Hand-over after the visit to the garden-centre chain

They want a robotic lawn mower for private lawns of up to 700 m², to sell beside our electric garden tools. Their customers refuse to bury a boundary wire, and they complain about the grass that robots leave standing along walls. The chain expects 30,000 a year.

What it has to do:
- Mow 700 m² in two eight-hour days, 200 mm wide, with 60 minutes of mowing per charge. The dock is a separate project and will be shaped to our nose; it supplies 21 V, 2 A.
- Leave no more than 20 mm standing along a wall. One side of the mower is enough.
- Cut at any height from 25 to 50 mm, in small steps, set without tools.
- Climb a 35 percent slope.
- Stay within 700 mm long, 550 mm wide and 300 mm high, to pass garden gates and low shrubs, and within 14 kg, so that one person can carry it.
- Take a pull of 120 N on its carrying grip, and a push of 50 N low on the flank that runs along walls.
- Live outdoors from spring to autumn in full sun and be hosed clean: IP46.
- Meet EN 50636-2-107. The blades must stand within 2 s of a stop press or of the nose being lifted, and the mower must notice when it runs into something.
- Let a dealer change blades and battery with ordinary hand tools, without taking the housing apart.

Factory cost should stay under 340 euros, for a shop price of about 1,000.

On our side: we make powered garden tools and have presses for large plastic parts, but we neither wind motors nor build battery packs. Final assembly is by hand with screwdrivers, and the line has no room for housings that wait for glue to cure.

## Design

**What the lawn asks for**

At 0.41 m/s a 200 mm cut covers 0.2 × 0.41 × 3,600 = 295 m²/h. If 60 percent of that is new ground, one charge mows about 177 m², so 700 m² takes four charges. A 4 Ah pack at 2 A needs two and a half to three hours, since the current tapers near the end. That allows two full runs in eight hours, and a third only if charging is quick.

On a 35 percent slope at the 14 kg limit, gravity pulls with 137 × 0.33 = 45 N. With about 16 N of rolling drag (estimate), each 225 mm wheel needs 61 × 0.1125 / 2 = 3.4 N m.

**Where the cutters can stand**

| Question | Chosen | Rejected, and why |
|---|---|---|
| Grass at walls | 104 mm second cutter on the right flank | Main disc moved out: its centre would be at y = 127, 111 mm from the caster's swivel, while its shield alone has a radius of 106 |
| Steering | Two driven rear wheels, two front casters | One middle caster: to clear the main cutter's shield it would swing under the charging port, in the dock's way |
| Wheel drive | 42 mm planetary gearmotor, 100:1 | Direct drive: a 57 mm motor gives 0.25 N m, a fourteenth of the need |
| Cutting height | A hand knob over each cutter | Motorised lift: two more drives, which add cost |
| Finding the way | Satellite receiver and one camera | Camera alone has few marks on open lawn; a laser scanner costs more |
| Water | One sealed tub and cover | A sealed box for each board: more seals and connectors |

The main cutter sits on the centre line, 242 mm ahead of the axle. Its blades end about 127 mm inside the left skirt. The edge blades reach y = 227 and the housing's rubbing strip y = 243, so 16 mm stays uncut. With so little distance to a foot, the edge blades run behind a grille with 4 mm slots; only its window for the clippings, about 110 mm in from the flank, is wider.

**Wheels and battery share the axle**

The gearmotors lie across the tub, with 104 mm between their inner ends. The 78 mm wide pack fits between them and puts its weight over the driven wheels. The tub's seam is at 138 mm in front and rises to 165 mm here, so it clears the drives' bores and screws.

Each gearmotor is rated at 4.5 N m, with a peak of 6, against 3.4 needed. Two 6001 bearings in a die-cast housing carry the wheel, so the gearbox passes only torque. With about 39 N on the wheel, the outer bearing sees 39 × 26 / 15 = 68 N. The inboard outer ring slides with 0.3 mm of end play, so length errors cannot clamp the pair.

**Height by cam**

Each blade motor sits in a square cup that slides in a guide in the tub. A follower on the cup rests on a cam under the knob: 40 mm of travel in 320 degrees, with nine positions 5 mm apart. Unless it is set near its highest, the cutter can ride up over a bump.

At the follower's 15 mm inner radius the ramp rises at 25.5 degrees, too steep to hold by friction. The main cutter weighs about 10.5 N, which turns the knob with 10.5 × 40 / 5.6 = 75 N mm, or 3.6 N at the detent ball. The spring presses with 9 N and the pocket's rim stands at 50 degrees, so the ball holds about 11 N.

A rubber bellows seals the main cup to the tub. The edge cutter stays outside the sealed room, with a potted motor and a sealed plug.

**Bumps, lifts and the stop button**

The skirt floats on three posts behind two springs: 14 N to start, 49 N after 10 mm. Magnets on the skirt and on the caster stems face Hall sensors in the dry room. A lifted nose lets the casters drop 8 mm, and the controller brakes the blades. Without the controller, either caster's sensor shorts the blade motors' windings once the caster has hung for 0.5 s, and for as long as it hangs. If both hang that long, the stop button's latch keeps them shorted until someone presses the start key.

The stop button works two sensors. One makes the controller brake; the other trips a latch that shorts the motor windings 0.5 s later without the controller. When the current is off, two relays on the main board short the wheel motors' windings.

**Pieces for 30,000 a year**

At this volume moulds pay for every housing, and draft and side slides shape them.

| Pieces | Material | Process |
|---|---|---|
| Tub, hatch, rear guard, shields, wheels | PP-GF30: stiff, low cost | Injection moulding |
| Cover, hood, skirt, side housing, fenders, console, pod | ASA, for sun | Injection moulding |
| Cutter cups | PBT-GF30: hardly swells in damp, so it keeps sliding | Moulding, four slides for the rails |
| Discs, caster arms, handle, edge guard | PA6-GF30: tough | Injection moulding |
| Treads | TPE | Moulded over the wheel |
| Bearing housings | Aluminium A380 | Die casting, bored |
| Wheel shafts; hubs | Stainless 303; aluminium 6061 | Turning, milling |
| Caster stems and pins | Stainless 304 | Cold heading, grooves turned |
| Blades | Stainless 420 | Stamped, hardened, ground |
| Main seal, hatch gasket | EPDM sponge | Moulded; die-cut |

Both cutters share one design of knob, cam, hub and blade, and all four caster halves are alike.

Motors, pack, camera, vision module, receiver, relays, bearings, shaft seals and connectors are bought.

**Leads that must move**

The battery has two 8 A poles each way. The controller holds the total under 12 A, behind a 15 A fuse. Each blade motor's lead has slack for 40 mm of lift. The cover's leads have loops, so it can be held 150 mm above the tub while they are plugged. The pack's leads fold in a slot, so it can be drawn out and unplugged.

**Assembly and service**

The tub takes drives, casters, main cutter and boards. The cover is fitted out separately, plugged in, laid on its seal and screwed from below. Nose insert, handle, skirt, wheels and side housing follow. The edge cutter is built on the bench and goes in from below, then the battery. For service, six hatch screws and two strap screws free the pack; each blade hangs on one shoulder screw. The edge guard comes off first for its three.

Screws, not glue, join the housings on the line. But magnets are glued into the skirt, stop button and caster stems, and windows into the pod's face and console, so these must arrive cured. Pressed bearings, melted-in inserts and welded caster balls also need stations ahead of the line, still to be planned.

**Check against the brief**

The model still lacks one thing that the table requires before release: the sensing strips on the flank and tail.

| Target | Verdict |
|---|---|
| 700 m² in two days | To be tested; four runs needed, four to six available |
| No wire | Met by layout; navigation to be tested |
| 200 mm cut | Met |
| 60 minutes | To be tested; 18 V × 4 Ah allows an average of 72 W from a full pack, and less if charging stops short |
| Dock, 21 V, 2 A | To be tested; a diode in the charging line takes a little of the 21 V, so the pack may stop just short of full; if that costs too much running time, a transistor with a smaller drop must replace the diode |
| 20 mm at walls | Met by layout, 16 mm with the right side against the wall, and up to 20 once the flank has its sensing strip, which leaves no margin; how close it steers, and how well the grass stands up through the grille, is to be tested |
| 25 to 50 mm, without tools | Met, 20 to 60 mm |
| 35 percent | Torque met; grip to be tested, since it needs a friction of about 0.7; if wet grass gives less, the treads need deeper teeth or the driven wheels more of the weight. There is no parking brake. Switched off on a slope and held by gear drag alone, it could roll into someone, so a relay for each wheel motor closes when the current is off and shorts the windings; the mower can then only creep, and how fast is to be tested |
| Size | Met, about 635 × 473 × 255 mm |
| 14 kg | Met, 12 kg |
| 120 N on the grip | To be tested. The handle presses up against the tub's flange: 120 × 33 / (144 × 3² / 6) = 18 MPa, without its ribs |
| 50 N on the flank | To be tested. Two struts bear on the tub with 50 × 74.5 / 30.5 = 122 N together |
| IP46, sun | To be tested |
| EN 50636-2-107, 2 s stop | To be tested, also with the controller disabled; after a stop press, latch and braking together take 1 s. For a lifted nose the controller alone is not enough, so the casters' sensors also stop the blades without it, in 0.5 + 0.5 = 1 s. One caster alone bypasses the latch, which would leave the mower standing at a hollow until someone presses the start key; the blades run again when it bears. Both together trip the latch, since the casters slide back when the mower is turned over, and the blades must not start then; how often hollows stop the blades, or trip the latch, is to be tested |
| Notices a collision | To be tested in front and on the left, where the sensors should respond within 3 mm. Missed on the right flank: its housing is fixed and stands out about 15 mm beyond the skirt. Missed at the tail too, which has no bump sensor. Before release, a pressure-sensing rubber strip must cover the housing's flank and, outside the skirt's path, its front edge, and another the tail; on the flank it may add at most 4 mm to the 16 left uncut, and rubbing along a wall must not trip it, which is to be tested; a strip that thin, and a sealed way into the tub for both strips' leads, have to be worked out |
| Blades and battery by hand tools | Met |
| 340 euros | Not costed; hand knobs, one camera and shared parts serve it, but bought parts, mouldings and assembly have to be priced before release |

Trade-offs, and what they leave open:
- The two cutting circles leave 23 mm between them, so the mower must lap a wall twice, slightly offset.
- At full speed it carries 0.5 × 12 × 0.41² = 1.0 J, and the skirt's springs take 0.3 J. The camera must slow it beforehand, to about 0.22 m/s if the springs are to take it all with the wheels braked. Whether it does so reliably is open; if not, the skirt needs more travel or the mower a lower speed.
- At cuts under about 50 mm, a kerb can jam the edge cutter in its guide instead of lifting it: one that just passes under the housing, 49 mm up, meets the guard above its bevel. The guide's foot then takes the knock, about 150 N by estimate. I can't release it like this: either a ramp ahead of the guard must lift the cutter, or a stress sum and a knock test must show that the foot holds.
- Beside the edge cutter, the cover's screws that lie near the seal are about 208 mm apart, so the seal there has the least squeeze. How much of its 1.6 mm the cover's bow takes away has still to be calculated, and the cover stiffened if too little is left.

design.py (build123d, millimetres) builds the pieces and their assembly, and ends with product, the parts list, where each made piece names the folder of its shop programs. Its other words: bodies: what moves as one, the first standing still; joins: how the copies of a body hold; joints: a tree, each at 0 in the pose drawn; stops: copies that meet at the end of a range; couples: gears, screws, belts and cables; followers: pushed along until they touch; rolls: how it runs on the floor; springs: their two ends; cables: drawn only; order: each copy with the way it comes from, and how far; show: about six seconds of the product at work; along: threaded on before the wire is fixed; slings: cloth or cord fast to two bodies; yearly: how many are made in a year; spec: the ratings, loads, sizes and flows of such a product; drives: what moves each axis. Part 1 of 4:

FILE: design.py
"""Robotic lawn mower, 700 m2 class: two driven wheels, two casters, a 200 mm main cutter and a 104 mm edge cutter.

The rear axle is at x = 0, the nose points to -x and the right side is +y. The large shells are built in that frame.
An outline is a list of corners (x, y) or (x, y, radius).
"""

from functools import cache
from math import atan, cos, degrees, radians, sin, sqrt, tan

from build123d import *


def both(half):
    """A whole outline from the half that lies on one side of the first axis."""
    return half + [(c[0], -c[1], *c[2:]) for c in reversed(half)]


def paired(spots):
    return [(x, s * y) for x, y in spots for s in (-1, 1)]


def box(x0, x1, y0, y1, r=0):
    return [(x0, y0, r), (x1, y0, r), (x1, y1, r), (x0, y1, r)]


def polar(r, angle, at=(0, 0)):
    return at[0] + r * cos(radians(angle)), at[1] + r * sin(radians(angle))


# Mouldings and their screws
WALL, SHELL = 2.5, 3  # of the small and of the large mouldings
DRAFT = 1
RIB_DRAFT = 0.6
PILOT = {4.2: 3.4, 3.5: 2.8, 2.9: 2.4, 2.2: 1.8}  # for thread-forming screws
CLEAR = {4.2: 4.6, 3.5: 3.9, 2.9: 3.3, 2.2: 2.5}
BOSS = {4.2: 8.4, 3.5: 7, 2.9: 6, 2.2: 4.6}
GROMMET_HOLE = 8
SCREW_SEAL, BOLT_SEAL = (7.5, 3.6, 1), (9, 4.6, 1)  # bonded seals under the heads of screws that cross a sealed wall

# Axes
WHEEL_D = 225
AXLE_Z = WHEEL_D / 2
WHEEL_Y = 168  # the wheel's inner edge
CASTER_D = 80
CASTER_TRAIL = 22
CASTER_AT = paired([(-352, 140)])
CASTER_DROP = 8
CUT_HEIGHT = 60
CUT_TRAVEL = 40
KNOB_TURN = 320
KNOB_STEPS = 9
BUMP_TRAVEL, BUMP_SWAY = 10, 3  # backward, and to either side
STOP_TRAVEL = 4

# The two cutters; heights inside a cutter count from its blades
MAIN = dict(at=(-242, 0), knob_floor=216.5, knob_rim=226, cut_d=200, disc_r=85, cup=66, cup_r=14, rail=16, guide=(115, 195), flange_r=46, motor_d=57, motor_l=70, shield_r=106, rim=2.2, outlet=-45)
EDGE = dict(at=(-200, 175), knob_floor=176.5, knob_rim=186, cut_d=104, disc_r=38, cup=50, cup_r=12, rail=11, guide=(92.5, 165), flange_r=37, motor_d=42, motor_l=30, shield_r=61, rim=3.4, outlet=225)
CUTTERS = {"Main": MAIN, "Edge": EDGE}
MOTOR_Z = 28  # the motor's face and the cup's foot
RAIL_H, GUIDE_PLAY = 0.45, 0.25  # the crests of a cup's rails and of its guide's pads have no draft

# Seam between tub and cover: low in front, high over the wheel drives
SEAM_FRONT, SEAM_REAR = 138, 165
SEAM_RAMP = (-176, -120)
BODY_PLAN = both([(-455, 103, 35), (-387, 203, 45), (-172, 203, 12), (-143, 160, 14), (38, 160, 8), (38, 97, 5), (150, 97, 14)])
WALL_PATH = [(-424, 92, 20), (-368, 176, 30), (-300, 176, 12), (-254, 130, 12), (28, 130, 6.5), (28, 72, 6.5), (105, 72, 8),
             (105, -72, 8), (28, -72, 6.5), (28, -130, 6.5), (-155, -130, 12), (-186, -176, 12), (-225, -176, 7), (-237, -194, 7),
             (-264, -194, 7), (-280, -176, 7), (-368, -176, 30), (-424, -92, 20)]
SEAL_LINE = -2.2  # the seal lies just outside the wall
SEAL_W, SEAL_H, SEAL_SQUEEZED = 4, 4.2, 2.6  # closed-cell EPDM sponge, which follows the cover between its screws
NOSE_SCREWS = paired([(-440, 75)])
FRONT_SCREWS = paired([(-425, 116), (-352, 189)]) + [(-296, -189)]
SUNK_SCREW, SUNK_POST = (-181, -188), 3  # this one's head is sunk, so the bumper's tab passes under it
SIDE_SCREWS = [(-310, 190), (-252, 186)]
REAR_SCREWS = paired([(-106, 147), (-32, 147)])
DECK_SCREWS = [(55, 85), (98, 85)]
TAIL_SCREWS = paired([*DECK_SCREWS, (119, 30)])
TAIL_POST = 12
HANDLE_SCREWS = paired([(138, 62)])

# Tub
TUB_WALL, FLANGE = 3.5, 3
FLOOR_FRONT, FLOOR_REAR, FLOOR_STEP = 100, 54, -130
DOME_R, DOME_Z = 80, MAIN["guide"][0]  # over the main cutter
APRON = [(-186, 136), (-164, 126), (-161, 86), (-44, 86), (-40, 170), (-186, 170)]
SIDE_PANEL = [(-131, 89), (-131, 151), (-100, 159.5), (-50, 159.5), (-50, 89)]
MOUNT_Y = 152  # the face that a wheel drive is screwed to
MOUNT_SLIDE = 27  # half the width of the mould's slide there; the flange has draft over it
MOUNT_SCREWS = paired([(-17, 28), (17, 28)])
TOWER_TOP, TOWER_D, BUSH_SEAT = 122, 18.6, 11.95  # of a caster's tower
BAY = box(-74, 60, -39.5, 39.5, 5)
BAY_ROOF = 116
HATCH_SCREWS = paired([(-86, 40), (-10, 66), (72, 40)])
STRAP_SCREWS = paired([(0, 49.5)])
GUARD_SCREWS = paired([(92, 45)])
RING_SCREWS = [polar(73, 22.5 + 45 * k, MAIN["at"]) for k in range(8)]
BOARD_Z, BOARD_T = 136, 1.6
BOARD_PLAN = box(-58, 86, -60, 60, 4)
BOARD_SCREWS = paired([(-50, 31), (2, 31), (52, 31)])
PARKING_RELAYS = paired([(2, 14)])  # on the main board, one for each wheel motor
VISION_AT, VISION_Z = (-372, 0), 112
VISION_SCREWS = paired([(-24, 36), (24, 36)])
SENSOR_Z, SENSOR_REACH, SENSOR_BEARING = 126, 20, 146  # a front sensor board lies between its caster's stem and the wall
SENSOR_X, SENSOR_SCREW_Y = 7, 13.5  # its Hall sensors and its screws
BUMPER_POSTS, POST_R, BUMPER_WASHER = paired([(-376, 185)]) + [(-205, -191)], 3.95, (20, 4.3, 1)
BUMPER_MAGNETS, BUMPER_MAGNET, BUMPER_MAGNET_Z = paired([(-398, 164)]), (10, 10), 120.5  # north pole up, like the stems' magnets
SPRING_Y, SPRING_SEAT, SPRING_LUG = 140, -425, -405  # bumper springs
HOUSING_POST = (-158, 166)
CHARGE_HOLES = paired([(-424, 50)])
EDGE_SOCKET, EDGE_SOCKET_D = (-236, 130, 113), 12  # the edge motor's sealed socket in the wall
LEAD_Z = 112
POWER_LEAD_D, EDGE_LEAD_D, THIN_LEAD_D = 1.8, 4, 3  # a power lead is 0.82 mm2 (18 AWG)
FORK_X, FORK_Y = (-280, -195), 104  # forks that grip the leads along both walls
BATTERY_HOLE = box(-71, -61, -8, 8, 3)  # passes the battery lead's plug
BREATHER_AT = (-105, 95)

# Cover
NOSE_SLOPE = 20
NOSE_EDGE = (-455, 147)
SHOULDER_Z, CHANNEL_Z, DECK_Z, TAIL_Z, ARM_Z = 236, MAIN["knob_rim"], 227, 213, 186
COVER_SIDE = [(-470, 90), (-470, NOSE_EDGE[1] - 15 * tan(radians(NOSE_SLOPE))), (-277, NOSE_EDGE[1] + 178 * tan(radians(NOSE_SLOPE))), (-262, SHOULDER_Z, 3),
              (-155, SHOULDER_Z, 45), (-55, ARM_Z, 6), (-5, ARM_Z, 10), (38, 170), (46, 182), (170, 182), (170, 90)]
COVER_FRONT = [(y, z, r) for z, y, r in both([(90, 228, 0), (128, 228, 0), (SHOULDER_Z, 96, 10), (SHOULDER_Z, 58, 0), (CHANNEL_Z, 56.5, 0)])]
DECK_PLAN = both([(-192.5, 44, 9), (-90, 44, 0), (-90, 72, 4), (-75, 90.5, 6), (136, 90.5, 4), (156, 72, 0)])
DECK_SIDE = [(-200, 150), (-200, DECK_Z), (8, DECK_Z, 4), (25, TAIL_Z, 4), (127, TAIL_Z, 6), (160, 190), (160, 150)]
DECK_RIBS = (-76, -54, -32, 32, 54, 76)
EDGE_TOWER_R, EDGE_TOWER_Z = 38.5, EDGE["knob_rim"]
KNOB_R, DIAL_Z, GRIP_Z = 29, 11.5, 20.5
JOURNAL_D, COLLAR_Z = 10, 4.5
JOURNAL_FLATS = (4, -3.2)  # unequal, so that a knob fits its cam one way only
DETENT_R, DETENT_BALL, DETENT_DEPTH, DETENT_HOUSING = 21, 5, 0.9, 8.5
RAIN_AT, RAIN_FLOOR = (-250, -189), 153
RAIN_PINS = [(-254, -185), (-246, -185)]
HOOD_POSTS = [(x, y, z) for x, y0, z in ((-400, 85, 171), (-325, 90, 198.5)) for y in (-y0, y0)]
HOOD_WELL = (-195, -160, 170)
POWER_KEY = (-34, -69)
POWER_KEY_PLAN = box(-17, 17, -12, 12, 5)
POWER_SCREW_X, POWER_BOARD_Z = 25, 213.9

# Hood: at each x the crown's height, then (y, z) of the upper crease, the lower crease and the far edge
HOOD_ROWS = [(-472, 143, (106, 141), (170, 112), (225, 75)),
             (-460, 153, (108, 151), (172, 122), (225, 86)),
             (-430, 175, (111, 171), (180, 138), (225, 109)),
             (-400, 192, (114, 186.5), (196, 150), (225, 128)),
             (-360, 208, (117, 201.5), (203, 157.5), (225, 135)),
             (-320, 218, (120, 212), (186, 174), (225, 135)),
             (-277, 224, (122, 218.5), (168, 188), (225, 136)),
             (-235, 226, (120, 220), (166, 187), (225, 136)),
             (-205, 226, (120, 220), (166, 186.5), (225, 136)),
             (-175, 226, (120, 220), (166, 186), (225, 136)),
             (-143, 226, (120, 220), (166, 186), (225, 136)),
             (-110, 226, (120, 220), (166, 186), (225, 136))]
HOOD_PLAN = [(-461, 105, 35), (-391, 208.5, 50), (-244, 208.5, 8), (-244, 100, 0), (-150, -132, 0), (-117, -163, 7), (-167, -208.5, 14), (-391, -208.5, 50), (-461, -105, 35)]
HOOD_END = -247  # on the right, ahead of the edge cutter's tower
HOOD_OPENING = [(-278, 122, 20), (HOOD_END, 158, 10), (HOOD_END, 230, 0), (-100, 230, 0), (-100, -172, 0), (-158, -146, 20), (-254, -146, 22), (-278, -120, 14)]
HOOD_T, HOOD_LIP, HOOD_LIP_T = 3, 7, 2.2

# Bumper
SKIRT_PLAN = both([(-485, 104, 90), (-408, 226, 75), (-100, 226, 0)])
SKIRT_LEAN = [25, 20, 0, 20, 25, 27]  # how far each side comes in between crease and top
SKIRT_TOP = 133
SKIRT_CREASE = (92, 0.04)  # height at the nose, and its rise
SKIRT_FOOT = [(-500, 68), (-441, 70), (-438, 57), (-400, 55), (-90, 55), (-90, 20), (-500, 20)]
SKIRT_TAIL = [(-500, 150), (-227, 150), (-148, 112, 6), (-130, 82, 6), (-128, 30), (-500, 30)]
SKIRT_RIGHT_END = -345
SKIRT_GROOVES = (0, 37, 75, 107, 144)
SKIRT_PANEL = [(-362, 50), (-200, 50), (-200.5, 80, 4), (-361.5, 80, 4)]  # for the warning signs; it runs out at the lower edge
SIGN_FRAMES = [box(x, x + 37, 58, 77, 2) for x in range(-359, -230, 40)]  # round each pair of signs
SIDE_SECTION = [(150, 134.5), (208, 134.5, 3), (229, 126, 6), (240.5, 84, 5), (241.5, 30), (150, 30)]
SIDE_ENDS = [(-345, 150), (-124, 150), (-120, 106, 20), (-93, 80, 8), (-88, 49), (-322, 49), (-328.5, 70), (-345, 70)]
SIDE_NOSE = -334
SIDE_STRIP, SIDE_STRIP_H = [(-303, 30), (-70, 30), (-70, 72), (-300, 72, 4)], 2  # the rubbing strip along its lower edge
SIDE_OPENING = [(-345, 140), (-345, 205), (-326, 205), (-320, 181, 3), (-290, 181, 6), (-270, 163, 6), (-237, 163, 3), (-234, 207, 4), (-169.5, 207, 4), (-168.5, 157, 3),
                (-145, 157, 3), (-142, 180, 4), (-60, 180), (-60, 140)]
SIDE_GUSSETS = [(-264, 165), (-240, 165), (-166, 159), (-130, 182)]  # x, and how far in each reaches
SIDE_STRUTS, STRUT_FOOT = [(-301, 176.6), (-149, 131)], 104  # these bear on the tub's wall
SIDE_KNEE, SIDE_HEEL = (229, 88), (-252, 168)  # where the gussets pass the shield; a pad that bears under the tub's flange

# Fenders, handle and rear guard
FENDER_PLAN = [(11, 172, 3), (11, 213, 3), (-78, 216, 12), (-99, 197, 3), (-99, 161, 0), (-66, 133, 0)]
FENDER_LEAN = [1, 1, 1, 1, 16, 6]
FENDER_ARC = [(-112, 207), (-50, 247), (20, 254)]
FENDER_SCREWS, FENDER_T = [(-42, 116), (-16, 142)], 4
GUARD_TOP, GUARD_END = 99, 143
GUARD_FRONT = [(40, 40), (84, 40), (85, 62), (112, GUARD_TOP + 3), (40, GUARD_TOP + 3)]

# Console, stop button and keypad
CONSOLE_PLAN = box(-196, -52, -47.5, 47.5, 12)
CONSOLE_Z = 244
STOP_X, STOP_TOP = -166.5, 254
STOP_PLAN = box(-20, 20, -40.5, 40.5, 14)
STOP_SPRING_Y = 22
STOP_MAGNETS, STOP_MAGNET = paired([(0, SENSOR_X)]), (6, 3)  # north pole down, each over its own sensor; a press on any edge sinks both by 1.6 or more
STOP_SENSOR_Z = 221.5
CONSOLE_DRAIN = [(-171.5, 220), (-160.5, 220), (-161, 233), (-171, 233)]  # a slot in each side drains the stop button's well
KEYPAD_PLAN = box(-142.5, -56, -42, 42, 8)
KEYPAD_WELL = box(-141.5, -57.5, -41.5, 41.5, 5)
KEYPAD_SCREWS = paired([(-133.5, 33.5), (-65.5, 33.5)])
KEYPAD_BOARD_Z = 231
KEYPAD_SOCKET, KEYPAD_TAIL_X = (-80, 0), -70
DISPLAY = box(-128, -106, -27, 27, 2)
KEYS = [(-88, y) for y in (-21, 0, 21)]

# Antenna
ANTENNA_AT = (47, 0)
ANTENNA_R, ANTENNA_RIM, ANTENNA_TOP, NECK_R = 81, 230.5, 254, 75
ANTENNA_SCREWS = [polar(65.5, 45 + 90 * k) for k in range(4)]
RECEIVER_SCREWS = [polar(50, 120 * k) for k in range(3)]
RECEIVER_Z = 226

# Camera pod, in a frame that leans with the nose: x runs up the slope
POD = Plane((NOSE_EDGE[0] + 30.5, 0, NOSE_EDGE[1] + 30.5 * tan(radians(NOSE_SLOPE))), (cos(radians(NOSE_SLOPE - 1)), 0, sin(radians(NOSE_SLOPE - 1))), (-sin(radians(NOSE_SLOPE - 1)), 0, cos(radians(NOSE_SLOPE - 1))))
POD_SIDE = [(-20, -20 * tan(radians(1))), (88, 88 * tan(radians(1))), (88, 26), (48, 85, 5), (-20, 88)]
POD_OPENING = [(-431.5, -49.8, 1), (-346.5, -47.9, 1), (-346.5, 47.9, 1), (-431.5, 49.8, 1)]
POD_MOUTH = [(0, -5), (0, 54), (-8, 65), (-8, 95)]
POD_HALF, POD_TOP_HALF = 49.5, 44
POD_SCREWS = paired([(16, 22), (62, 28)])
POD_LEAD_X = 42
POD_HOLES = [*[(at, 4.6) for at in POD_SCREWS], ((POD_LEAD_X, 0), 15)]
FACE_SCREWS = [(y, 38) for y in (-34, 34)]
FACE_POST = 60
FACE_SLIT = 0.8  # under the face, behind the hood: it takes the gate's stub and drains the pod
LENS_Z, LENS_D = 73, 13
CAMERA_X = 14  # the camera board, behind the face
CAMERA_SCREWS = [(y, LENS_Z) for y in (-14, 14)]

# Nose insert with the charging contacts
NOSE_X = (-453, -429)
NOSE_PLAN = both([(NOSE_X[0], 102, 30), (-438, 124, 0), (-410, 124, 0)])
NOSE_FRONT = [(-86, 107), (86, 107), (130, 147), (-130, 147)]
NOSE_FOOT, MOUTH_Y, FUNNEL_ANGLE, FUNNEL_TOP = 107, 49, 30, 130
CONTACT_W, CONTACT_T, CONTACT_H, CONTACT_HOLE = 13, 0.6, 17, 4.2

# Drive wheel; heights count from its inner edge
WHEEL_W = 48
TREAD_R, RIM_R, FACE_R, DISH_R, CAP_R = 102.5, 98.5, 90, 75, 18.5
TEETH = 18
TOOTH_ROWS = [(35, 45.5, 0), (14, 38, 10), (4, 15, 5)]  # from, to and angle; the inner row is turned 5 degrees
SPOKES, POCKET_LEAN = 5, 28
WEB_R = 55  # the ring that ties the ribs behind the face
HEX_AF, HEX_Y = 13, (193, 205)
HOOK_X, HOOK_W, HOOK_BARB = 15.2, 5, 0.7  # the hub cap's two snap hooks

# Wheel drive, along y from the centre line
GEAR_RATIO = 100
GEARBOX_D, GEARBOX_Y, WHEEL_MOTOR_Y = 42, 104, 52
HOUSING_Y = MOUNT_Y + 4
BEARING_Y, END_PLAY = (162, 177), 0.3
SHAFT_D, COLLAR_D, SHAFT_END = 12, 15, 146
OUTPUT_FLATS = 9  # across the flats in the gearbox's hollow output
SHAFT_FLATS = OUTPUT_FLATS - 0.1

# Caster
CASTER_W = 50
STEM_D, STEM_Z = 10, (84, 137)
STEM_CLIP, PIN_CLIP = (8, 16, 1), (7, 14, 0.9)  # DIN 6799 clips: groove, outside, thickness
STEM_SEAT = 9.7  # reamed; the stem is knurled where it is pressed into the arm
ARM_TOP = FLOOR_FRONT - 1
PIN_D, LEG_Y = 8, (26, 43)
BALL_BEARING, BALL_BEARING_Z = (16, 5), 15  # a 688 in each half: outside and width, and its shoulder

# Cutter parts
BLADE_L, BLADE_W, BLADE_T, BLADE_EYE, BLADE_ROOT = 35, 18, 0.8, 6.4, 10
BLADE_BEVEL = 20
HUB_D, HUB_Z, HUB_PILOT, HUB_FOOT, HUB_SCREW_R = 36, (8.5, 16.5), 14, 5.5, 13
SPINDLE_D, HUB_BORE, HUB_FLAT, SPINDLE_WASHER = 10, 8, 3.5, (12, 4.3, 1)  # an end screw draws the hub against the shaft's shoulder
MOTOR_SCREW_R = 18
CAM_R, CAM_CORE_R, CAM_RAMP, CAM_BELOW = 18, 11, 47.5, 58  # ramp: its height under the follower; below: its foot under the knob's floor
CUP_BELOW, FOLLOWER_R = 6, 15  # the cup's top under the knob's floor, and where its follower begins
GRILLE_RIM, GRILLE_FLOOR, GRILLE_T = 3, -7.5, 3  # the guard under the edge blades
GRILLE_SLOT, GRILLE_PITCH, GRILLE_ROWS = 4, 6.5, range(-6, 9)  # ISO 13857 asks 2 mm behind a 4 mm slot; the blades run 7 behind
GRILLE_PLATE_R, GRILLE_WINDOW = 33, -43.5  # its closed middle, and where the window for the clippings begins, 110 mm under the mower
GRILLE_SCREWS = [polar(65.5, 30 + 120 * k) for k in range(3)]
DRAIN_D = 3
BELLOWS_FOLDS, BELLOWS_R, BELLOWS_LIP, BELLOWS_T = 3, (48, 64), 1.5, 0.9

# Battery
BATTERY_PLAN, BATTERY_H = box(-58.2, 59.7, -39.2, 39.2, 6), 60
BATTERY_ROOM = box(-53, 54, -32.5, 32.5)
PACK_SOCKET = Pos(BATTERY_PLAN[0][0] - 3.7, -25, 12) * Rot(-90, 0, 0) * Rot(0, 0, -90)  # on the pack's front; it is plugged before the pack goes in
HATCH_PLAN = box(-93, 79, -72, 72, 12)
HATCH_GASKET = box(-81.5, 67.5, -61.5, 61.5, 9)
GASKET_T, GASKET_SQUEEZED, GASKET_W = 3, 2, 5  # closed-cell EPDM sponge
HATCH_RIM = (-1.6, -0.4)  # its outer and inner face, from the gasket's edge
STRAP_W, STRAP_T = 16, 1.5

# Sockets on the main board (x, y, turn)
MOTOR_SOCKETS = {"left wheel": (26, -53, 180), "right wheel": (26, 53, 0), "main blade": (-22, -53, 180), "edge blade": (-22, 53, 0)}
SUPPLY_SOCKET, CHARGE_SOCKET = (-51, 0, 90), (-51, -17, 90)
SIGNAL_SOCKETS = {"left sensors": (-52, -48, 90), "right sensors": (-52, 48, 90), "power key": (80, -30, 90), "rain": (62, -54, 0), "stop": (62, 54, 0)}
MODULE_SOCKETS = {"vision": (-52, 17, 90), "antenna": (80, 16, 90)}  # these carry 5 V, so they have one pole more than a sensor's plug
KEYPAD_SOCKET_MAIN = (80, -7, 90)
SOCKET_SIZES = {"Motor": (15.6, 7.4, 10), "Supply": (12.6, 7.4, 10), "Power": (9.6, 7.4, 10), "Signal": (9.9, 4.5, 6), "Module": (11.9, 4.5, 6), "Keypad": (21.9, 4.5, 6)}


def outline(corners, inset=0.0):
    """The closed wire through the corners, moved inward by inset (one number, or one for each side)."""
    spots, n = [Vector(c[0], c[1]) for c in corners], len(corners)
    hand = 1 if sum(spots[i - 1].cross(spots[i]).Z for i in range(n)) > 0 else -1
    insets = inset if isinstance(inset, list) else [inset] * n
    turns = []
    for i, corner in enumerate(corners):
        a, b = (spots[i] - spots[i - 1]).normalized(), (spots[(i + 1) % n] - spots[i]).normalized()
        bend = a.cross(b).Z
        at = spots[i] + (b * insets[i - 1] - a * insets[i]) * (hand / bend)
        if len(corner) < 3 or not corner[2]:
            turns.append((at, None, at))
            continue
        r = max(corner[2] - (insets[i - 1] + insets[i]) / 2 * (1 if bend * hand > 0 else -1), 0.4)
        half = radians(a.get_angle(b)) / 2
        turns.append((at - a * r * tan(half), at + (b - a).normalized() * r * (1 / cos(half) - 1), at + b * r * tan(half)))
    edges = []
    for i, (start, middle, end) in enumerate(turns):
        if middle is not None:
            edges.append(Edge.make_three_point_arc(start, middle, end))
        edges.append(Edge.make_line(end, turns[(i + 1) % n][0]))
    return Wire(edges)


def sketch(corners, inset=0.0, plane=Plane.XY):
    return plane * Face(outline(corners, inset))


def section(corners):
    """A half section (r, z), to be revolved about z."""
    return sketch(corners, plane=Plane.XZ)


def spun(corners, at=(0, 0), inset=0.0):
    return Pos(*at) * Solid.revolve(sketch(corners, inset, Plane.XZ), 360, Axis.Z)


def prism(corners, z0, z1, inset=0.0):
    return Solid.extrude(sketch(corners, inset, Plane.XY.offset(z0)), (0, 0, z1 - z0))


def side(corners, inset=0.0, y0=-300, y1=300):
    """An outline (x, z), drawn across the mower."""
    return Solid.extrude(sketch(corners, inset, Plane.XZ.offset(-y0)), (0, y1 - y0, 0))


def front(corners, inset=0.0, x0=-550, x1=250):
    """An outline (y, z), drawn along the mower."""
    return Solid.extrude(sketch(corners, inset, Plane.YZ.offset(x0)), (x1 - x0, 0, 0))


def drafted(corners, z0, z1, lean=DRAFT, inset=0.0, datum=None):
    """An outline drawn from z0 to z1 that narrows on its way by lean; it has its size at datum, or else at z0."""
    way = 1 if z1 > z0 else -1
    return Solid.make_loft([Pos(0, 0, z) * outline(corners, inset + way * (z - (z0 if datum is None else datum)) * tan(radians(lean))) for z in (z0, z1)], ruled=True)


def peg(d, z0, z1, at=(0, 0), lean=RIB_DRAFT):
    """A round of diameter d at z0 that narrows toward z1."""
    end = d / 2 - abs(z1 - z0) * tan(radians(lean))
    return spun([(0, z0), (d / 2, z0), (end, z1), (0, z1)], at)


def sleeve(outer, inner, tip, root, at=(0, 0)):
    """A tube whose wall thickens from its tip to its root."""
    grow = abs(root - tip) * tan(radians(RIB_DRAFT))
    return spun([(inner / 2, tip), (outer / 2, tip), (outer / 2 + grow, root), (inner / 2 - grow, root)], at)


def boss(screw, tip, root, at):
    return sleeve(BOSS[screw], PILOT[screw], tip, root, at)


def rib(a, b, tip, root, t=1.4):
    """A straight rib from a to b, t thick at its tip."""
    a, b = Vector(*a), Vector(*b)
    return Pos(a) * Rot(0, 0, Vector(1, 0).get_signed_angle(b - a, Vector(0, 0, 1))) * drafted(box(0, (b - a).length, -t / 2, t / 2), tip, root, -RIB_DRAFT)


def band(corners, tip, root, outer, inner):
    """A wall between two insets of an outline that thickens from its tip to its root."""
    return drafted(corners, tip, root, -RIB_DRAFT, outer) - drafted(corners, tip, root, RIB_DRAFT, inner)


def frame(corners, z0, z1, outer, inner):
    return prism(corners, z0, z1, outer) - prism(corners, z0, z1, inner)


def closed_bosses(screw, spots, mouth, depth):
    """Bosses behind a wall, for screws that enter at the height mouth and go depth up (or down)."""
    way = 1 if depth > 0 else -1
    return [peg(BOSS[screw], mouth + depth + 1.8 * way, mouth + 0.5 * way, at, -DRAFT) for at in spots]


def pilots(screw, spots, mouth, depth):
    return [peg(PILOT[screw], mouth, mouth + depth, at) for at in spots]


def holes(d, spots, z0, z1):
    return [peg(d, z0, z1, at, 0 if abs(z1 - z0) <= 3 else -RIB_DRAFT) for at in spots]


def well(screw, top, mouth, floor, at):
    """The hollow of a post that a screw goes down: room for its head from the mouth, and a hole through the floor."""
    seat = top + (floor if mouth > top else -floor)
    r = screw * 0.95 + 0.3
    return spun([(0, top), (CLEAR[screw] / 2, top), (CLEAR[screw] / 2, seat), (r, seat), (r + abs(mouth - seat) * tan(radians(RIB_DRAFT)), mouth), (0, mouth)], at)


def shifted(spots, by):
    return [(x + by[0], y + by[1]) for x, y in spots]


def seam(x):
    return SEAM_FRONT + (SEAM_REAR - SEAM_FRONT) * min(max((x - SEAM_RAMP[0]) / (SEAM_RAMP[1] - SEAM_RAMP[0]), 0), 1)


def seam_layer(low, high):
    """All that lies between two heights over the seam."""
    xs = (-550, *SEAM_RAMP, 250)
    return side([(x, seam(x) + low) for x in xs] + [(x, seam(x) + high) for x in reversed(xs)])


def axle(hand):
    """The frame of a wheel drive: z points outward along the axle from the centre line. hand is -1 on the left."""
    return Pos(0, 0, AXLE_Z) * Rot(0, 0, 90 + 90 * hand) * Rot(90, 0, 0)


def sensor_place(at):
    return Pos(*at, SENSOR_Z) * Rot(0, 0, SENSOR_BEARING if at[1] > 0 else -SENSOR_BEARING) * Pos(SENSOR_REACH, 0, 0)


def stop_sensor_place():
    return Pos(STOP_X, 0, STOP_SENSOR_Z) * Rot(0, 0, 90) * Rot(180, 0, 0)


def sensor_screws(place):
    return [tuple((place * Pos(0, y, 0)).position)[:2] for y in (-SENSOR_SCREW_Y, SENSOR_SCREW_Y)]


def cup_plan(unit):
    return box(-unit["cup"] / 2, unit["cup"] / 2, -unit["cup"] / 2, unit["cup"] / 2, unit["cup_r"])


def cup_screws(unit):
    return [polar(unit["cup"] / 2 + 6, 90 * k) for k in range(4)]


def cup_corner(unit):
    return unit["cup"] / sqrt(2) - unit["cup_r"] * (sqrt(2) - 1)


def rails(unit, tip, root, wide, x0, x1):
    """Two upright strips on each side of a cup, from x0 to x1 off that side. Only their flanks have draft, from tip to root."""
    grow, half = abs(root - tip) * tan(radians(RIB_DRAFT)), unit["cup"] / 2
    strips = [front([(y - wide / 2, tip), (y + wide / 2, tip), (y + wide / 2 + grow, root), (y - wide / 2 - grow, root)], 0, half + x0, half + x1) for y in (-unit["rail"], unit["rail"])]
    return [Rot(0, 0, 90 * k) * strip for k in range(4) for strip in strips]


def guide_bore(unit):
    """The cup touches only the pads, so its play is the same at every height and grit falls through between them."""
    foot, top = unit["guide"]
    pad = RAIL_H + GUIDE_PLAY
    return Pos(*unit["at"]) * (drafted(cup_plan(unit), foot - 1, top + 1, RIB_DRAFT, -pad - 0.3, top) - rails(unit, foot - 2, top + 2, 3, pad, pad + 2))


# ---------------------------------------------------------------- chassis

BUCKET_SIDE = [(-500, 200), (-500, FLOOR_FRONT), (FLOOR_STEP - 2, FLOOR_FRONT, 2), (FLOOR_STEP, FLOOR_REAR, 8), (200, FLOOR_REAR), (200, 200)]


@cache
def bucket(t):
    """The sealed part of the tub, t inside its outer face."""
    with BuildPart() as body:
        add(drafted(WALL_PATH, SEAM_REAR + 6, FLOOR_REAR - 5, DRAFT, t - TUB_WALL / 2, SEAM_REAR))
        add(side(BUCKET_SIDE, t), mode=Mode.INTERSECT)
        add(spun([(0, 90), (DOME_R + 3 + t, 90), (DOME_R + t - 0.1 * t, DOME_Z + t, 1 + t), (0, DOME_Z + t)], MAIN["at"]), mode=Mode.SUBTRACT)
        add(drafted(BAY, BAY_ROOF + t, FLOOR_REAR - 6, -RIB_DRAFT, -t), mode=Mode.SUBTRACT)
    return body.part


@cache
def make_tub():
    floor, under, tab = FLOOR_FRONT + TUB_WALL, SEAM_FRONT - FLANGE, SKIRT_TOP - SHELL - 0.3
    flank = drafted(BODY_PLAN, SEAM_REAR + 6, 80, RIB_DRAFT, 0, SEAM_REAR)
    with BuildPart() as apron:  # the second wall, which closes the waist ahead of each wheel
        add(flank & side(APRON) & seam_layer(-100, -1))
        add([drafted(BODY_PLAN, 80, SEAM_REAR + 6, RIB_DRAFT, 2.7), side([(-200, 80), (-135, 80), (-140, 170), (-200, 170)], y0=0), side_panel_seam()], mode=Mode.SUBTRACT)
    with BuildPart() as tub:
        add([bucket(0) & seam_layer(-130, -1), (flank + peg(2 * EDGE_TOWER_R + 3, SEAM_REAR + 6, 80, EDGE["at"])) & seam_layer(-FLANGE, 0), apron.part])
        add([axle(hand) * part for hand in (-1, 1) for part in (sleeve(GEARBOX_D + 9, GEARBOX_D + 1.2, MOUNT_Y, 126), *[boss(4.2, MOUNT_Y, 128, at) for at in MOUNT_SCREWS])]
            + [rib((103, y), (128, y), 101, SEAM_REAR - 1, 1.8) for y in (-62, 62)])
        add([bucket(TUB_WALL), *[axle(hand) * spun([(0, 122), (GEARBOX_D / 2 + 0.3, 122), (GEARBOX_D / 2 + 0.7, MOUNT_Y - 1.5), (GEARBOX_D / 2 + 2.8, MOUNT_Y - 1.5),
                                                    (GEARBOX_D / 2 + 2.8, MOUNT_Y), (0, MOUNT_Y)]) for hand in (-1, 1)]], mode=Mode.SUBTRACT)
        add([
            # the cord seal lies between two lips
            *[frame(WALL_PATH, 130, 175, SEAL_LINE + a, SEAL_LINE + b) & seam_layer(-0.5, 2.8) for a, b in ((-3.7, -2.3), (2.3, 3.5))],
            # guides of the two cutter cups
            Pos(*MAIN["at"]) * drafted(cup_plan(MAIN), MAIN["guide"][1], DOME_Z + 1, -RIB_DRAFT, -3.6),
            Pos(*EDGE["at"]) * Solid.make_loft([Pos(0, 0, z) * outline(cup_plan(EDGE), t) for z, t in ((EDGE["guide"][0], -4.8), (under + 1, -5.25), (EDGE["guide"][1], -3.9))], ruled=True),
            # caster towers
            *[peg(TOWER_D, TOWER_TOP, floor - 1, at, -RIB_DRAFT) for at in CASTER_AT],
            *[rib(polar(7.5, a, at), polar(17, a, at), TOWER_TOP - 4, floor - 1) for at in CASTER_AT for a in (0, 90, 180, 270)],
            # bosses for the boards, the hatch, the strap, the guard and the bellows' ring
            *[boss(2.9, BOARD_Z, BAY_ROOF + TUB_WALL, at) for at in BOARD_SCREWS],
            *[boss(2.9, VISION_Z, floor, at) for at in shifted(VISION_SCREWS, VISION_AT)],
            *[boss(2.9, SENSOR_Z, floor, spot) for at in CASTER_AT for spot in sensor_screws(sensor_place(at))],
            *closed_bosses(4.2, HATCH_SCREWS + STRAP_SCREWS + GUARD_SCREWS, FLOOR_REAR, 13),
            *closed_bosses(3.5, RING_SCREWS, DOME_Z, 10),
            # floor ribs, the battery's stops and the forks for the leads
            *[rib((x, s * 42), (x, s * 128), FLOOR_REAR + 22, FLOOR_REAR + 2) for x in (-62, -32) for s in (-1, 1)],
            *[rib((FLOOR_STEP + 1, y), (-76, y), FLOOR_REAR + 22, FLOOR_REAR + 2) for y in (-22, 22)],
            *[rib(polar(36, a, MAIN["at"]), polar(76, a, MAIN["at"]), DOME_Z + 12, DOME_Z + 2) for a in (0, 90, 180, 270)],
            *[rib((-59.3, s * 26), (-59.3, s * 40.5), FLOOR_REAR + 25, BAY_ROOF + 1) for s in (-1, 1)],
            *[rib((x, y + s * (THIN_LEAD_D / 2 + 0.1)), (x, y + s * 7), floor + 8, floor - 1, 2) for x in FORK_X for y in (-FORK_Y, FORK_Y) for s in (-1, 1)],
            # seats of the bumper's springs, its posts with the rings that it slides under, and the side housing's post
            *[drafted([(SPRING_LUG + x, y + v) for x, v in both([(2.4, 7.8), (-4, 7.8), (-4, 6.2), (0.15, 6.2)])], under - 12, under + 1, -RIB_DRAFT) for y in (-SPRING_Y, SPRING_Y)],
            *[spun([(0, tab), (POST_R - 0.05, tab), (POST_R, SKIRT_TOP), (POST_R + 0.05, SEAM_FRONT - 1), (POST_R - 0.1, SEAM_FRONT + 5.5), (0, SEAM_FRONT + 5.5)], at) for at in BUMPER_POSTS],
            *[sleeve(BUMPER_WASHER[0] - 1, BUMPER_WASHER[0] - 4.6, SKIRT_TOP + 0.3, under + 1, at) for at in BUMPER_POSTS],
            peg(BOSS[3.5], SIDE_SECTION[0][1], seam(HOUSING_POST[0]) - 1, HOUSING_POST, -DRAFT),
            # hollow posts that reach up to the cover's bosses: over the bumper's tab, and in the tail
            peg(13, SEAM_FRONT + SUNK_POST, SEAM_FRONT - 1, SUNK_SCREW, -RIB_DRAFT),
            *[peg(12, SEAM_REAR + TAIL_POST, SEAM_REAR - 1, at, -RIB_DRAFT) for at in TAIL_SCREWS]])
        add([
            *[front([(s * 131, SEAM_REAR - FLANGE - 0.04), (s * 165, SEAM_REAR - FLANGE + 0.32), (s * 165, 155), (s * 132, 155)], 0, -MOUNT_SLIDE, MOUNT_SLIDE) - bucket(0) for s in (-1, 1)],
            *[cut(unit) for unit in CUTTERS.values() for cut in (guide_bore, lead_slot)],
            *boss_notches(),
            *[spun([(0, FLOOR_FRONT), (6.3, FLOOR_FRONT), (BUSH_SEAT / 2, FLOOR_FRONT + 0.3), (BUSH_SEAT / 2, FLOOR_FRONT + 6), (5.5, FLOOR_FRONT + 6.5), (5.4, (FLOOR_FRONT + TOWER_TOP) / 2),
                    (5.5, TOWER_TOP - 6.5), (BUSH_SEAT / 2, TOWER_TOP - 6), (BUSH_SEAT / 2, TOWER_TOP - 0.3), (6.3, TOWER_TOP), (0, TOWER_TOP)], at) for at in CASTER_AT],
            *pilots(4.2, HATCH_SCREWS + STRAP_SCREWS + GUARD_SCREWS, FLOOR_REAR, 13),
            *pilots(3.5, RING_SCREWS, DOME_Z, 10),
            *pilots(3.5, BUMPER_POSTS, tab, 14),
            *pilots(3.5, [HOUSING_POST], SIDE_SECTION[0][1], 16),
            # the cover's screws come from below
            well(4.2, SEAM_FRONT + SUNK_POST, under, FLANGE, SUNK_SCREW),
            *[well(4.2, SEAM_REAR + TAIL_POST, SEAM_REAR - 4, WALL, at) for at in TAIL_SCREWS],
            *holes(CLEAR[4.2], NOSE_SCREWS + FRONT_SCREWS + SIDE_SCREWS, under, SEAM_FRONT),
            *holes(CLEAR[4.2], REAR_SCREWS + HANDLE_SCREWS, SEAM_REAR - FLANGE, SEAM_REAR),
            # ways for leads, and the breather
            drafted(BATTERY_HOLE, BAY_ROOF, BAY_ROOF + TUB_WALL, -RIB_DRAFT),
            *holes(12, [BREATHER_AT], FLOOR_REAR, FLOOR_REAR + TUB_WALL),
            *[place * peg(d, -5, 2, lean=0) for place, d in wall_holes()]], mode=Mode.SUBTRACT)
    return tub.part


def side_panel_seam():
    return (side(SIDE_PANEL, 0, -170, -150) - side(SIDE_PANEL, 1.4, -170, -150)) - drafted(BODY_PLAN, SEAM_REAR + 6, 80, RIB_DRAFT, 0.6, SEAM_REAR)


def boss_notches():
    """Notches for the edge cup's bosses in the foot of its guide. They are arched, since the foot takes the cutter's knocks."""
    foot, top, wall = EDGE["guide"][0] - 1, CUT_HEIGHT + MOTOR_Z + 15, EDGE["cup"] / 2 + 1
    half = 5 - (top - foot) * tan(radians(DRAFT))
    notch = front([(-5, foot), (5, foot), (half, top, 4.5), (-half, top, 4.5)], 0, wall, wall + 10)
    return [Pos(*EDGE["at"]) * Rot(0, 0, 90 * k) * notch for k in range(4)]


def lead_slot(unit):
    """The slot in a guide in which its motor's lead rides. The edge cutter's is open below, so that the lead goes in with the cup."""
    foot, top = unit["guide"]
    return Pos(*unit["at"]) * Rot(0, 0, unit["outlet"]) * drafted(box(cup_corner(unit) - 8, cup_corner(unit) + 19, -3.3, 3.3, 3), foot if unit is EDGE else top - CUT_TRAVEL, top + 1, -DRAFT)


def wall_holes():
    """Where leads cross the tub's wall, with the hole's size: z points outward from the wall's outer face."""
    def out(z):
        return TUB_WALL / 2 - (SEAM_REAR - z) * tan(radians(DRAFT))

    x, y, z = EDGE_SOCKET
    return [*[(Pos(u - out(LEAD_Z), v, LEAD_Z) * Rot(0, -90, 0), GROMMET_HOLE) for u, v in CHARGE_HOLES], (Pos(x, y + out(z), z) * Rot(-90, 0, 0), EDGE_SOCKET_D + 0.4)]


@cache
def make_main_seal():
    with BuildPart() as seal:
        add(frame(WALL_PATH, 130, 175, SEAL_LINE - SEAL_W / 2, SEAL_LINE + SEAL_W / 2))
        add(seam_layer(0, SEAL_H), mode=Mode.INTERSECT)
    return seal.part


@cache
def cover_body(t):
    """The cover as a solid, t inside its outer face; it reaches below the seam."""
    corner = Vector(*BODY_PLAN[0][:2])
    way, rise = Vector(*BODY_PLAN[1][:2]) - corner, tan(radians(17))
    cheek = Pos(corner) * Rot(0, 0, degrees(atan(way.Y / way.X)) - 90) * side([(-40, 147.5 - 40 * rise), (260, 147.5 + 260 * rise), (260, 300), (-40, 300)], -t, -200, 300)
    cheek &= side([(-500, 100), (-302 + t, 100), (-288 + t, 300), (-500, 300)]) & front([(135 - t, 100), (250, 100), (250, 300), (100 - t, 300)])
    bevel = [(y, z) for z, y in both([(150, 110), (DECK_Z - 22, 110), (DECK_Z + 5, 83)])]
    with BuildPart() as body:
        add(side(COVER_SIDE, t) & front(COVER_FRONT, t))
        add([cheek, cheek.mirror(Plane.XZ)], mode=Mode.SUBTRACT)
        add(drafted(DECK_PLAN, DECK_Z + 3, 155, -1.5, t, DECK_Z) & side(DECK_SIDE, t) & front(bevel, t))
        add(drafted(BODY_PLAN, 125, 245, 1.2, t, SEAM_FRONT), mode=Mode.INTERSECT)
        add([spun([(0, 125), (EDGE_TOWER_R + 1.2 - t, 125), (EDGE_TOWER_R - t, EDGE_TOWER_Z - t, 4 - t), (0, EDGE_TOWER_Z - t)], EDGE["at"]),
             *[peg(2 * (7.5 - t), z - t, z - 16, (x, y), -2) for x, y, z in HOOD_POSTS]])
        add([spun([(0, EDGE["knob_floor"] - t), (KNOB_R + 0.8 + t, EDGE["knob_floor"] - t), (KNOB_R + 1.05 + t, EDGE_TOWER_Z - t), (34 + t, EDGE_TOWER_Z - t), (40 + t, 240), (0, 240)], EDGE["at"]),
             peg(2 * (KNOB_R + 0.8 + t), MAIN["knob_floor"] - t, 240, MAIN["at"], -1.5),
             peg(2 * (NECK_R + 0.5 + t), TAIL_Z - t, 240, ANTENNA_AT, -2),
             Pos(*RAIN_AT) * drafted(box(-16, 16, -20, 13.5, 9), RAIN_FLOOR - t, 180, -2, -t),
             peg(17 + 2 * t, HOOD_WELL[2] - t, 200, HOOD_WELL[:2], -2)], mode=Mode.SUBTRACT)
    return body.part

@cache
def make_cover():
    with BuildPart() as room:
        add(cover_body(SHELL))
        add([band(WALL_PATH, 130, 240, SEAL_LINE - 0.65, SEAL_LINE + 0.65) & seam_layer(SEAL_SQUEEZED, 110),  # the rib that presses on the seal
             *[boss(4.2, seam(x), seam(x) + 50, (x, y)) for x, y in NOSE_SCREWS + FRONT_SCREWS + SIDE_SCREWS + REAR_SCREWS + HANDLE_SCREWS],
             boss(4.2, SEAM_FRONT + SUNK_POST, SEAM_FRONT + 50, SUNK_SCREW),
             *[boss(4.2, SEAM_REAR + TAIL_POST, TAIL_Z, at) for at in TAIL_SCREWS],
             *[rib((x, s * (y + 2)), (x, s * (y + 5)), SEAM_REAR + TAIL_POST, TAIL_Z, 7) for x, y in DECK_SCREWS for s in (-1, 1)],  # webs to the deck's wall
             *[boss(2.9, POWER_BOARD_Z + BOARD_T, DECK_Z, at) for at in power_screws()],
             *[peg(BOSS[2.9], STOP_SENSOR_Z, DECK_Z, at, -RIB_DRAFT) for at in sensor_screws(stop_sensor_place())],
             *[peg(6.4, RAIN_FLOOR - 6, RAIN_FLOOR, at, -DRAFT) for at in RAIN_PINS],
             *closed_bosses(4.2, paired(FENDER_SCREWS), ARM_Z, -11)], mode=Mode.SUBTRACT)
    crest = side([(100, TAIL_Z - 1), (100, TAIL_Z + 3), (127, TAIL_Z + 3), (138, TAIL_Z - 7.5), (137, TAIL_Z - 8), (126, TAIL_Z - 1)]) - peg(2 * NECK_R + 3, TAIL_Z - 12, TAIL_Z + 5, ANTENNA_AT, -2)
    ball, ends = DETENT_BALL / 2, (90, 450 - KNOB_TURN)
    stop = rib(polar(DETENT_R, ends[0] + 6), polar(DETENT_R, ends[1] - 6), COLLAR_Z, -0.5, 3.2) - [detent_housing(polar(DETENT_R, a), -1) for a in ends]
    knobs = [Pos(*unit["at"], unit["knob_floor"]) for unit in CUTTERS.values()]
    with BuildPart() as cover:
        add(cover_body(0) & seam_layer(0, 120))
        add(room.part, mode=Mode.SUBTRACT)
        add([*[crest & rib((95, y), (145, y), TAIL_Z + 4, TAIL_Z - 10, 2.4) for y in DECK_RIBS],
             # each knob's bearing and stop
             *[place * part for place in knobs for part in (peg(17.6, -1, COLLAR_Z, lean=DRAFT), stop)],
             # under the console: spacers for the keypad board, closed bosses for the stop sensors' screws, and pegs for the button's springs
             *[peg(BOSS[2.9], DECK_Z + 5, DECK_Z - 1, at, -DRAFT) for at in sensor_screws(stop_sensor_place())],
             *[peg(BOSS[3.5], KEYPAD_BOARD_Z, DECK_Z - 1, at, -DRAFT) for at in KEYPAD_SCREWS],
             *[sleeve(6.2, 2.8, DECK_Z + 6, DECK_Z, (STOP_X, y)) for y in (-STOP_SPRING_Y, STOP_SPRING_Y)]])
        add([*[place * spun([(0, -SHELL), (JOURNAL_D / 2 + 1.2, -SHELL), (JOURNAL_D / 2 + 0.17, 1 - SHELL), (JOURNAL_D / 2 + 0.12, COLLAR_Z - 2.6), (6.65, COLLAR_Z - 2.6), (6.65, COLLAR_Z), (0, COLLAR_Z)]) for place in knobs],
             *[place * Pos(*polar(DETENT_R, 90 - k * KNOB_TURN / (KNOB_STEPS - 1)), ball - DETENT_DEPTH) * Solid.make_sphere(ball) for place in knobs for k in range(KNOB_STEPS)],
             *[Pos(*unit["at"], unit["knob_rim"]) * tick(90, KNOB_R + 1.8, KNOB_R + 4.6) for unit in CUTTERS.values()],
             # the main knob's pocket drains forward under the hood, the edge knob's through its floor
             knobs[0] * drafted(box(-KNOB_R - 9, -KNOB_R + 2, -5, 5), 0, DIAL_Z, -2),
             knobs[1] * peg(DRAIN_D, -SHELL, 0, (0, KNOB_R - 1.7), 0),
             *pilots(2.9, sensor_screws(stop_sensor_place()), STOP_SENSOR_Z, 8.8),
             *holes(CLEAR[3.5], KEYPAD_SCREWS, KEYPAD_BOARD_Z, DECK_Z - SHELL),
             Pos(*KEYPAD_SOCKET) * prism(box(-6, 6, -14, 14, 2), DECK_Z - SHELL, DECK_Z),
             Pos(*POWER_KEY) * prism(POWER_KEY_PLAN, DECK_Z - SHELL, DECK_Z),
             *holes(CLEAR[4.2], shifted(ANTENNA_SCREWS, ANTENNA_AT), TAIL_Z - SHELL, TAIL_Z),
             *holes(16, [ANTENNA_AT], TAIL_Z - SHELL, TAIL_Z),
             *[peg(CLEAR[3.5], z - SHELL, z, (x, y), 0) for x, y, z in [*HOOD_POSTS, HOOD_WELL]],
             *pilots(4.2, paired(FENDER_SCREWS), ARM_Z, -11),
             *[peg(2.9, RAIN_FLOOR - 6, RAIN_FLOOR, at, 0) for at in RAIN_PINS],
             *[Pos(nose_place(*at, -SHELL / 2).position) * peg(d, -4, 4, lean=0) for at, d in [*[(at, 5.4) for at in POD_SCREWS], ((POD_LEAD_X, 0), GROMMET_HOLE)]]], mode=Mode.SUBTRACT)
    return cover.part


def detent_housing(at, foot):
    """The tube under a knob that holds the detent ball; it meets the cover's stop at both ends of the turn."""
    return peg(DETENT_HOUSING - 2 * (DIAL_Z - 1.5 - foot) * tan(radians(DRAFT)), foot, DIAL_Z - 1.5, at, -DRAFT)


def tick(angle, inner, outer):
    """A mark that the cutting height is read by, sunk in a face at z = 0."""
    return Rot(0, 0, angle) * prism(box(inner, outer, -0.5, 0.5), -0.4, 0.1)


def power_screws():
    return shifted([(-POWER_SCREW_X, 0), (POWER_SCREW_X, 0)], POWER_KEY)


def nose_place(x, y, z):
    """A place on the cover's nose, square to it, counted from the foot of the pod's face."""
    return Pos(POD.origin) * Rot(0, -NOSE_SLOPE, 0) * Pos(x, y, z)


# ---------------------------------------------------------------- outer shells

@cache
def hood_dome(down):
    """All that lies under the hood's surface when that is lowered by down."""
    sections = []
    for x, crown, upper, lower, far in HOOD_ROWS:
        half = [(40, far[0] + down / 4, 0), (far[1] - down, far[0] + down / 4, 0), (lower[1] - down, lower[0], 45), (upper[1] - down, upper[0], 40)]
        corners = [(y, z - down * (z == 40), r) for z, y, r in half] + [(0, crown - down + 0.2 * (crown - upper[1]), 12000 / (1.2 * (crown - upper[1])) / 2.6)]
        corners += [(-y, z, r) for y, z, r in reversed(corners[:-1])]
        sections.append(Plane.YZ.offset(x) * outline(corners))
    return Solid.make_loft(sections)


def hood_plan(inset):
    return drafted(HOOD_PLAN, 135, 232, RIB_DRAFT, inset, 150)


def hood_inside(inset):
    """The room within the hood's lip, which follows the opening's edge at the right end."""
    return hood_plan(inset) - drafted(box(HOOD_END, -200, 140, 230), 130, 235, -2, -inset, 200)


def rain_opening(inset):
    return Pos(*RAIN_AT) * drafted(box(-13, 13, -10, 10, 7), 148, 185, -2, inset, 160)


@cache
def make_hood():
    with BuildPart() as room:
        add(hood_dome(HOOD_T) & hood_inside(HOOD_LIP_T))
        add(rain_opening(-1.8), mode=Mode.SUBTRACT)
        add(hood_dome(HOOD_LIP))
        add([boss(3.5, z, z + 32, (x, y)) for x, y, z in [*HOOD_POSTS, HOOD_WELL]], mode=Mode.SUBTRACT)
    with BuildPart() as hood:
        add(hood_dome(0) & hood_plan(0))
        add(room.part, mode=Mode.SUBTRACT)
        add([drafted(HOOD_OPENING, 130, 235, -2, datum=200), rain_opening(0), drafted(POD_OPENING, 160, 225, -2, datum=190)], mode=Mode.SUBTRACT)
    return hood.part


def skirt_body(t):
    """The bumper as a solid, t inside its outer face."""
    height, rise = SKIRT_CREASE
    tilt = Pos(SKIRT_PLAN[0][0], 0, height - 0.25 * t) * Rot(0, -degrees(atan(rise)), 0) * Pos(-SKIRT_PLAN[0][0], 0, 0)
    rings = [Pos(0, 0, 40 - t) * outline(SKIRT_PLAN, t - 1.8), tilt * outline(SKIRT_PLAN, t), Pos(0, 0, SKIRT_TOP - t) * outline(SKIRT_PLAN, [lean + 0.55 * t for lean in SKIRT_LEAN])]
    with BuildPart() as body:
        add(Solid.make_loft(rings, ruled=True))
        add(side(SKIRT_TAIL, [0, t, t, t, 0, 0]), mode=Mode.INTERSECT)
        scoop = [(-87, 0), (87, 0), (142, 50), (-142, 50)]  # the notch under the charging port
        stations = [(-503, 83.5 - 0.1 * t), (-458 + 0.2 * t, 104.5), (-415, 104.5)]
        add(Solid.make_loft([Plane.YZ.offset(x) * Pos(0, z) * outline(scoop, -t) for x, z in stations], ruled=True), mode=Mode.SUBTRACT)
    return body.part


def skirt_opening():
    corner = [(-444, 100, 4), (-438, 126, 0), (SPRING_SEAT, 129, 0), (SPRING_SEAT, 152, 0), (-398, 152, 3), (-384, 173, 3), (-375, 175, 3), (-368, 182, 3), (-367, 200, 4)]
    tab = [(-110, 200, 0), (-110, -200, 0), (-178, -200, 10), (-194, -181, 5), (-222, -181, 3), (-229, -200, 4)]  # flared behind its window, where a knock on the tail pries at it
    return drafted(corner + tab + [(x, -y, r) for x, y, r in reversed(corner)], 140, 45, DRAFT, datum=SKIRT_TOP)


def skirt_grooves():
    """The upright lines round the nose."""
    skin = skirt_body(0.45)
    return [rib((-495, y), (-420, y), 60, 140, 0.9) - skin for y in sorted({s * y for y in SKIRT_GROOVES for s in (-1, 1)})]


def sign_frames():
    skin = skirt_body(-0.2)
    return [side(corners, 0, -240, -215) - side(corners, 1, -240, -215) - skin for corners in SIGN_FRAMES]


def post_window(at):
    """The bumper floats on its posts, so it can swing when one corner is hit. The springs seat the front posts in a V, whose flanks turn a push from the side into travel."""
    r = POST_R + 0.1
    half, nose = r + BUMP_SWAY, -BUMP_TRAVEL - r
    if at == BUMPER_POSTS[-1]:
        return Pos(*at) * sketch(box(nose - 0.5, r + 0.5, -half, half, r))
    return Pos(*at) * sketch([(nose, -half, r), (r * sqrt(2) - half, -half, 2), (r * sqrt(2), 0, r), (r * sqrt(2) - half, half, 2), (nose, half, r)])


def skirt_flare(t):
    """The left tail flares out ahead of the wheel."""
    return side([(-197, 80 - t), (-131, 80.5 - t), (-129.5, 50), (-197, 50)], 0, -240, -220) & drafted([(-197, -226.2 + t), (-133 - t, -229 + t, 3), (-133 - t, -215), (-197, -215)], 81, 49, -2)


def skirt_end():
    return side([(SKIRT_RIGHT_END - 4, 145), (SKIRT_RIGHT_END + 3, 20), (-80, 20), (-80, 145)], y0=0)


@cache
def make_bumper():
    tab = SKIRT_TOP - SHELL
    with BuildPart() as room:
        add([skirt_body(SHELL), skirt_flare(SHELL)])
        add([rib((-490, y), (-470, y), 71, 108, 1.3) for y in range(-90, 91, 30)], mode=Mode.SUBTRACT)
        add([rib((x, -232), (x, -217), 60, 125, 1.1) for x in (-330, -280, -230, -180)], mode=Mode.SUBTRACT)
    with BuildPart() as bumper:
        add(skirt_body(0))
        add([skirt_flare(0), side(SKIRT_PANEL, 0, -240, -215) & skirt_body(-0.4)])
        add([room.part, *skirt_grooves(), *sign_frames()], mode=Mode.SUBTRACT)
        add([side(SKIRT_FOOT), skirt_opening(), skirt_end()], mode=Mode.SUBTRACT)
        seat = both([(-2.2, 7), (0, 7), (0, 1), (6, 1, 0.6)])  # a wall and a tang for each spring
        add([Pos(SPRING_SEAT, y) * drafted(seat, SKIRT_TOP, tab - 4.7, RIB_DRAFT) for y in (-SPRING_Y, SPRING_Y)])
        add([peg(BUMPER_MAGNET[0] + 3.7, tab + 1, BUMPER_MAGNET_Z - 1.5, at, DRAFT) for at in BUMPER_MAGNETS])
        add([peg(BUMPER_MAGNET[0] + 0.1, BUMPER_MAGNET_Z, SKIRT_TOP, at, -RIB_DRAFT) for at in BUMPER_MAGNETS], mode=Mode.SUBTRACT)
        extrude([Pos(0, 0, tab) * post_window(at) for at in BUMPER_POSTS], SHELL, dir=(0, 0, 1), mode=Mode.SUBTRACT)
    return bumper.part


def housing_body(t):
    body = front(SIDE_SECTION, [t, t, t, t, 0, 0], -350, -70) & side([(SIDE_NOSE + 2, 150), (-70, 150), (-70, 20), (SIDE_NOSE - 1, 20)], [0, 0, 0, t])
    return body + (front(SIDE_SECTION, [t, t, t, t - SIDE_STRIP_H, 0, 0], -350, -70) & side(SIDE_STRIP, [0, 0, t, t]))


def housing_web(x, inner, low):
    """A web from the housing's lower edge up to its top, which reaches in to inner from the height low on."""
    top, foot = SIDE_SECTION[0][1], SIDE_ENDS[4][1] + 3
    strut = low == STRUT_FOOT
    edge = [(inner + (top - low) * tan(radians(DRAFT if strut else -DRAFT)), top), (inner, low), *[(SIDE_KNEE[0] - 24, low)] * strut, SIDE_KNEE, (237, foot), (250, foot), (250, top)]
    return rib((x, 120), (x, 250), foot, top, 1.1) & front(edge) & (housing_body(1) + prism(box(-345, -70, 120, SIDE_SECTION[1][0] - 3), foot, top))


@cache
def make_side_housing():
    top = SIDE_SECTION[0][1]
    with BuildPart() as housing:
        add(housing_body(0))
        add(housing_body(SHELL), mode=Mode.SUBTRACT)
        add(side(SIDE_ENDS), mode=Mode.INTERSECT)
        add(drafted(SIDE_OPENING, 140, 25, DRAFT, datum=top), mode=Mode.SUBTRACT)
        add([*[housing_web(x, inner, top - 9) for x, inner in SIDE_GUSSETS], *[housing_web(x, inner, STRUT_FOOT) for x, inner in SIDE_STRUTS]])
        add([peg(9, top - 1, SEAM_FRONT - FLANGE, at, 0) for at in [*SIDE_SCREWS, SIDE_HEEL]])
        add(holes(CLEAR[4.2], SIDE_SCREWS, top - SHELL, SEAM_FRONT - FLANGE), mode=Mode.SUBTRACT)
        add(holes(CLEAR[3.5], [HOUSING_POST], top - SHELL, top), mode=Mode.SUBTRACT)
    return housing.part


def fender_arc(down):
    (x0, z0), (x1, z1), (x2, z2) = FENDER_ARC
    arc = Edge.make_three_point_arc((x0 + 0.6 * down, -100, z0 - 0.8 * down), (x1 + 0.3 * down, -100, z1 - 0.95 * down), (x2, -100, z2 - down))
    rest = Wire.make_polygon([arc @ 1, (x2, -100, 150), (x0 + 0.6 * down, -100, 150), arc @ 0], close=False)
    return Solid.extrude(Face(Wire([arc, *rest.edges()])), (0, 400, 0))


def fender_body(t):
    rings = [Pos(0, 0, z) * outline(FENDER_PLAN, [t + (z - 238) * tan(radians(a)) for a in FENDER_LEAN]) for z in (180, 260)]
    return Solid.make_loft(rings, ruled=True) & fender_arc(t)


def fender_clearance():
    return fender_arc(7.5) & drafted([(-120, 137), (-70, 137), (-58, 150), (-13, 170), (-10, 140), (30, 140), (30, 240), (-120, 240)], 255, 160, -DRAFT, datum=235)


@cache
def make_right_fender():
    with BuildPart() as fender:
        add(fender_body(0))
        add(drafted([(-50, 109, 4), (-30, 109, 4), (-8, 136, 4), (-8, 162), (-50, 138)], ARM_Z, ARM_Z + FENDER_T))
        add([fender_body(FENDER_T), fender_clearance()], mode=Mode.SUBTRACT)
        add(side(COVER_SIDE), mode=Mode.SUBTRACT)
        add(holes(CLEAR[4.2], FENDER_SCREWS, ARM_Z, ARM_Z + FENDER_T), mode=Mode.SUBTRACT)
    return fender.part


def make_left_fender():
    with BuildPart() as fender:
        add(make_right_fender())
        mirror(about=Plane.XZ, mode=Mode.REPLACE)
    return fender.part


def console_body(t):
    return drafted(CONSOLE_PLAN, CONSOLE_Z - t, 195, -2, t, DECK_Z + 3)
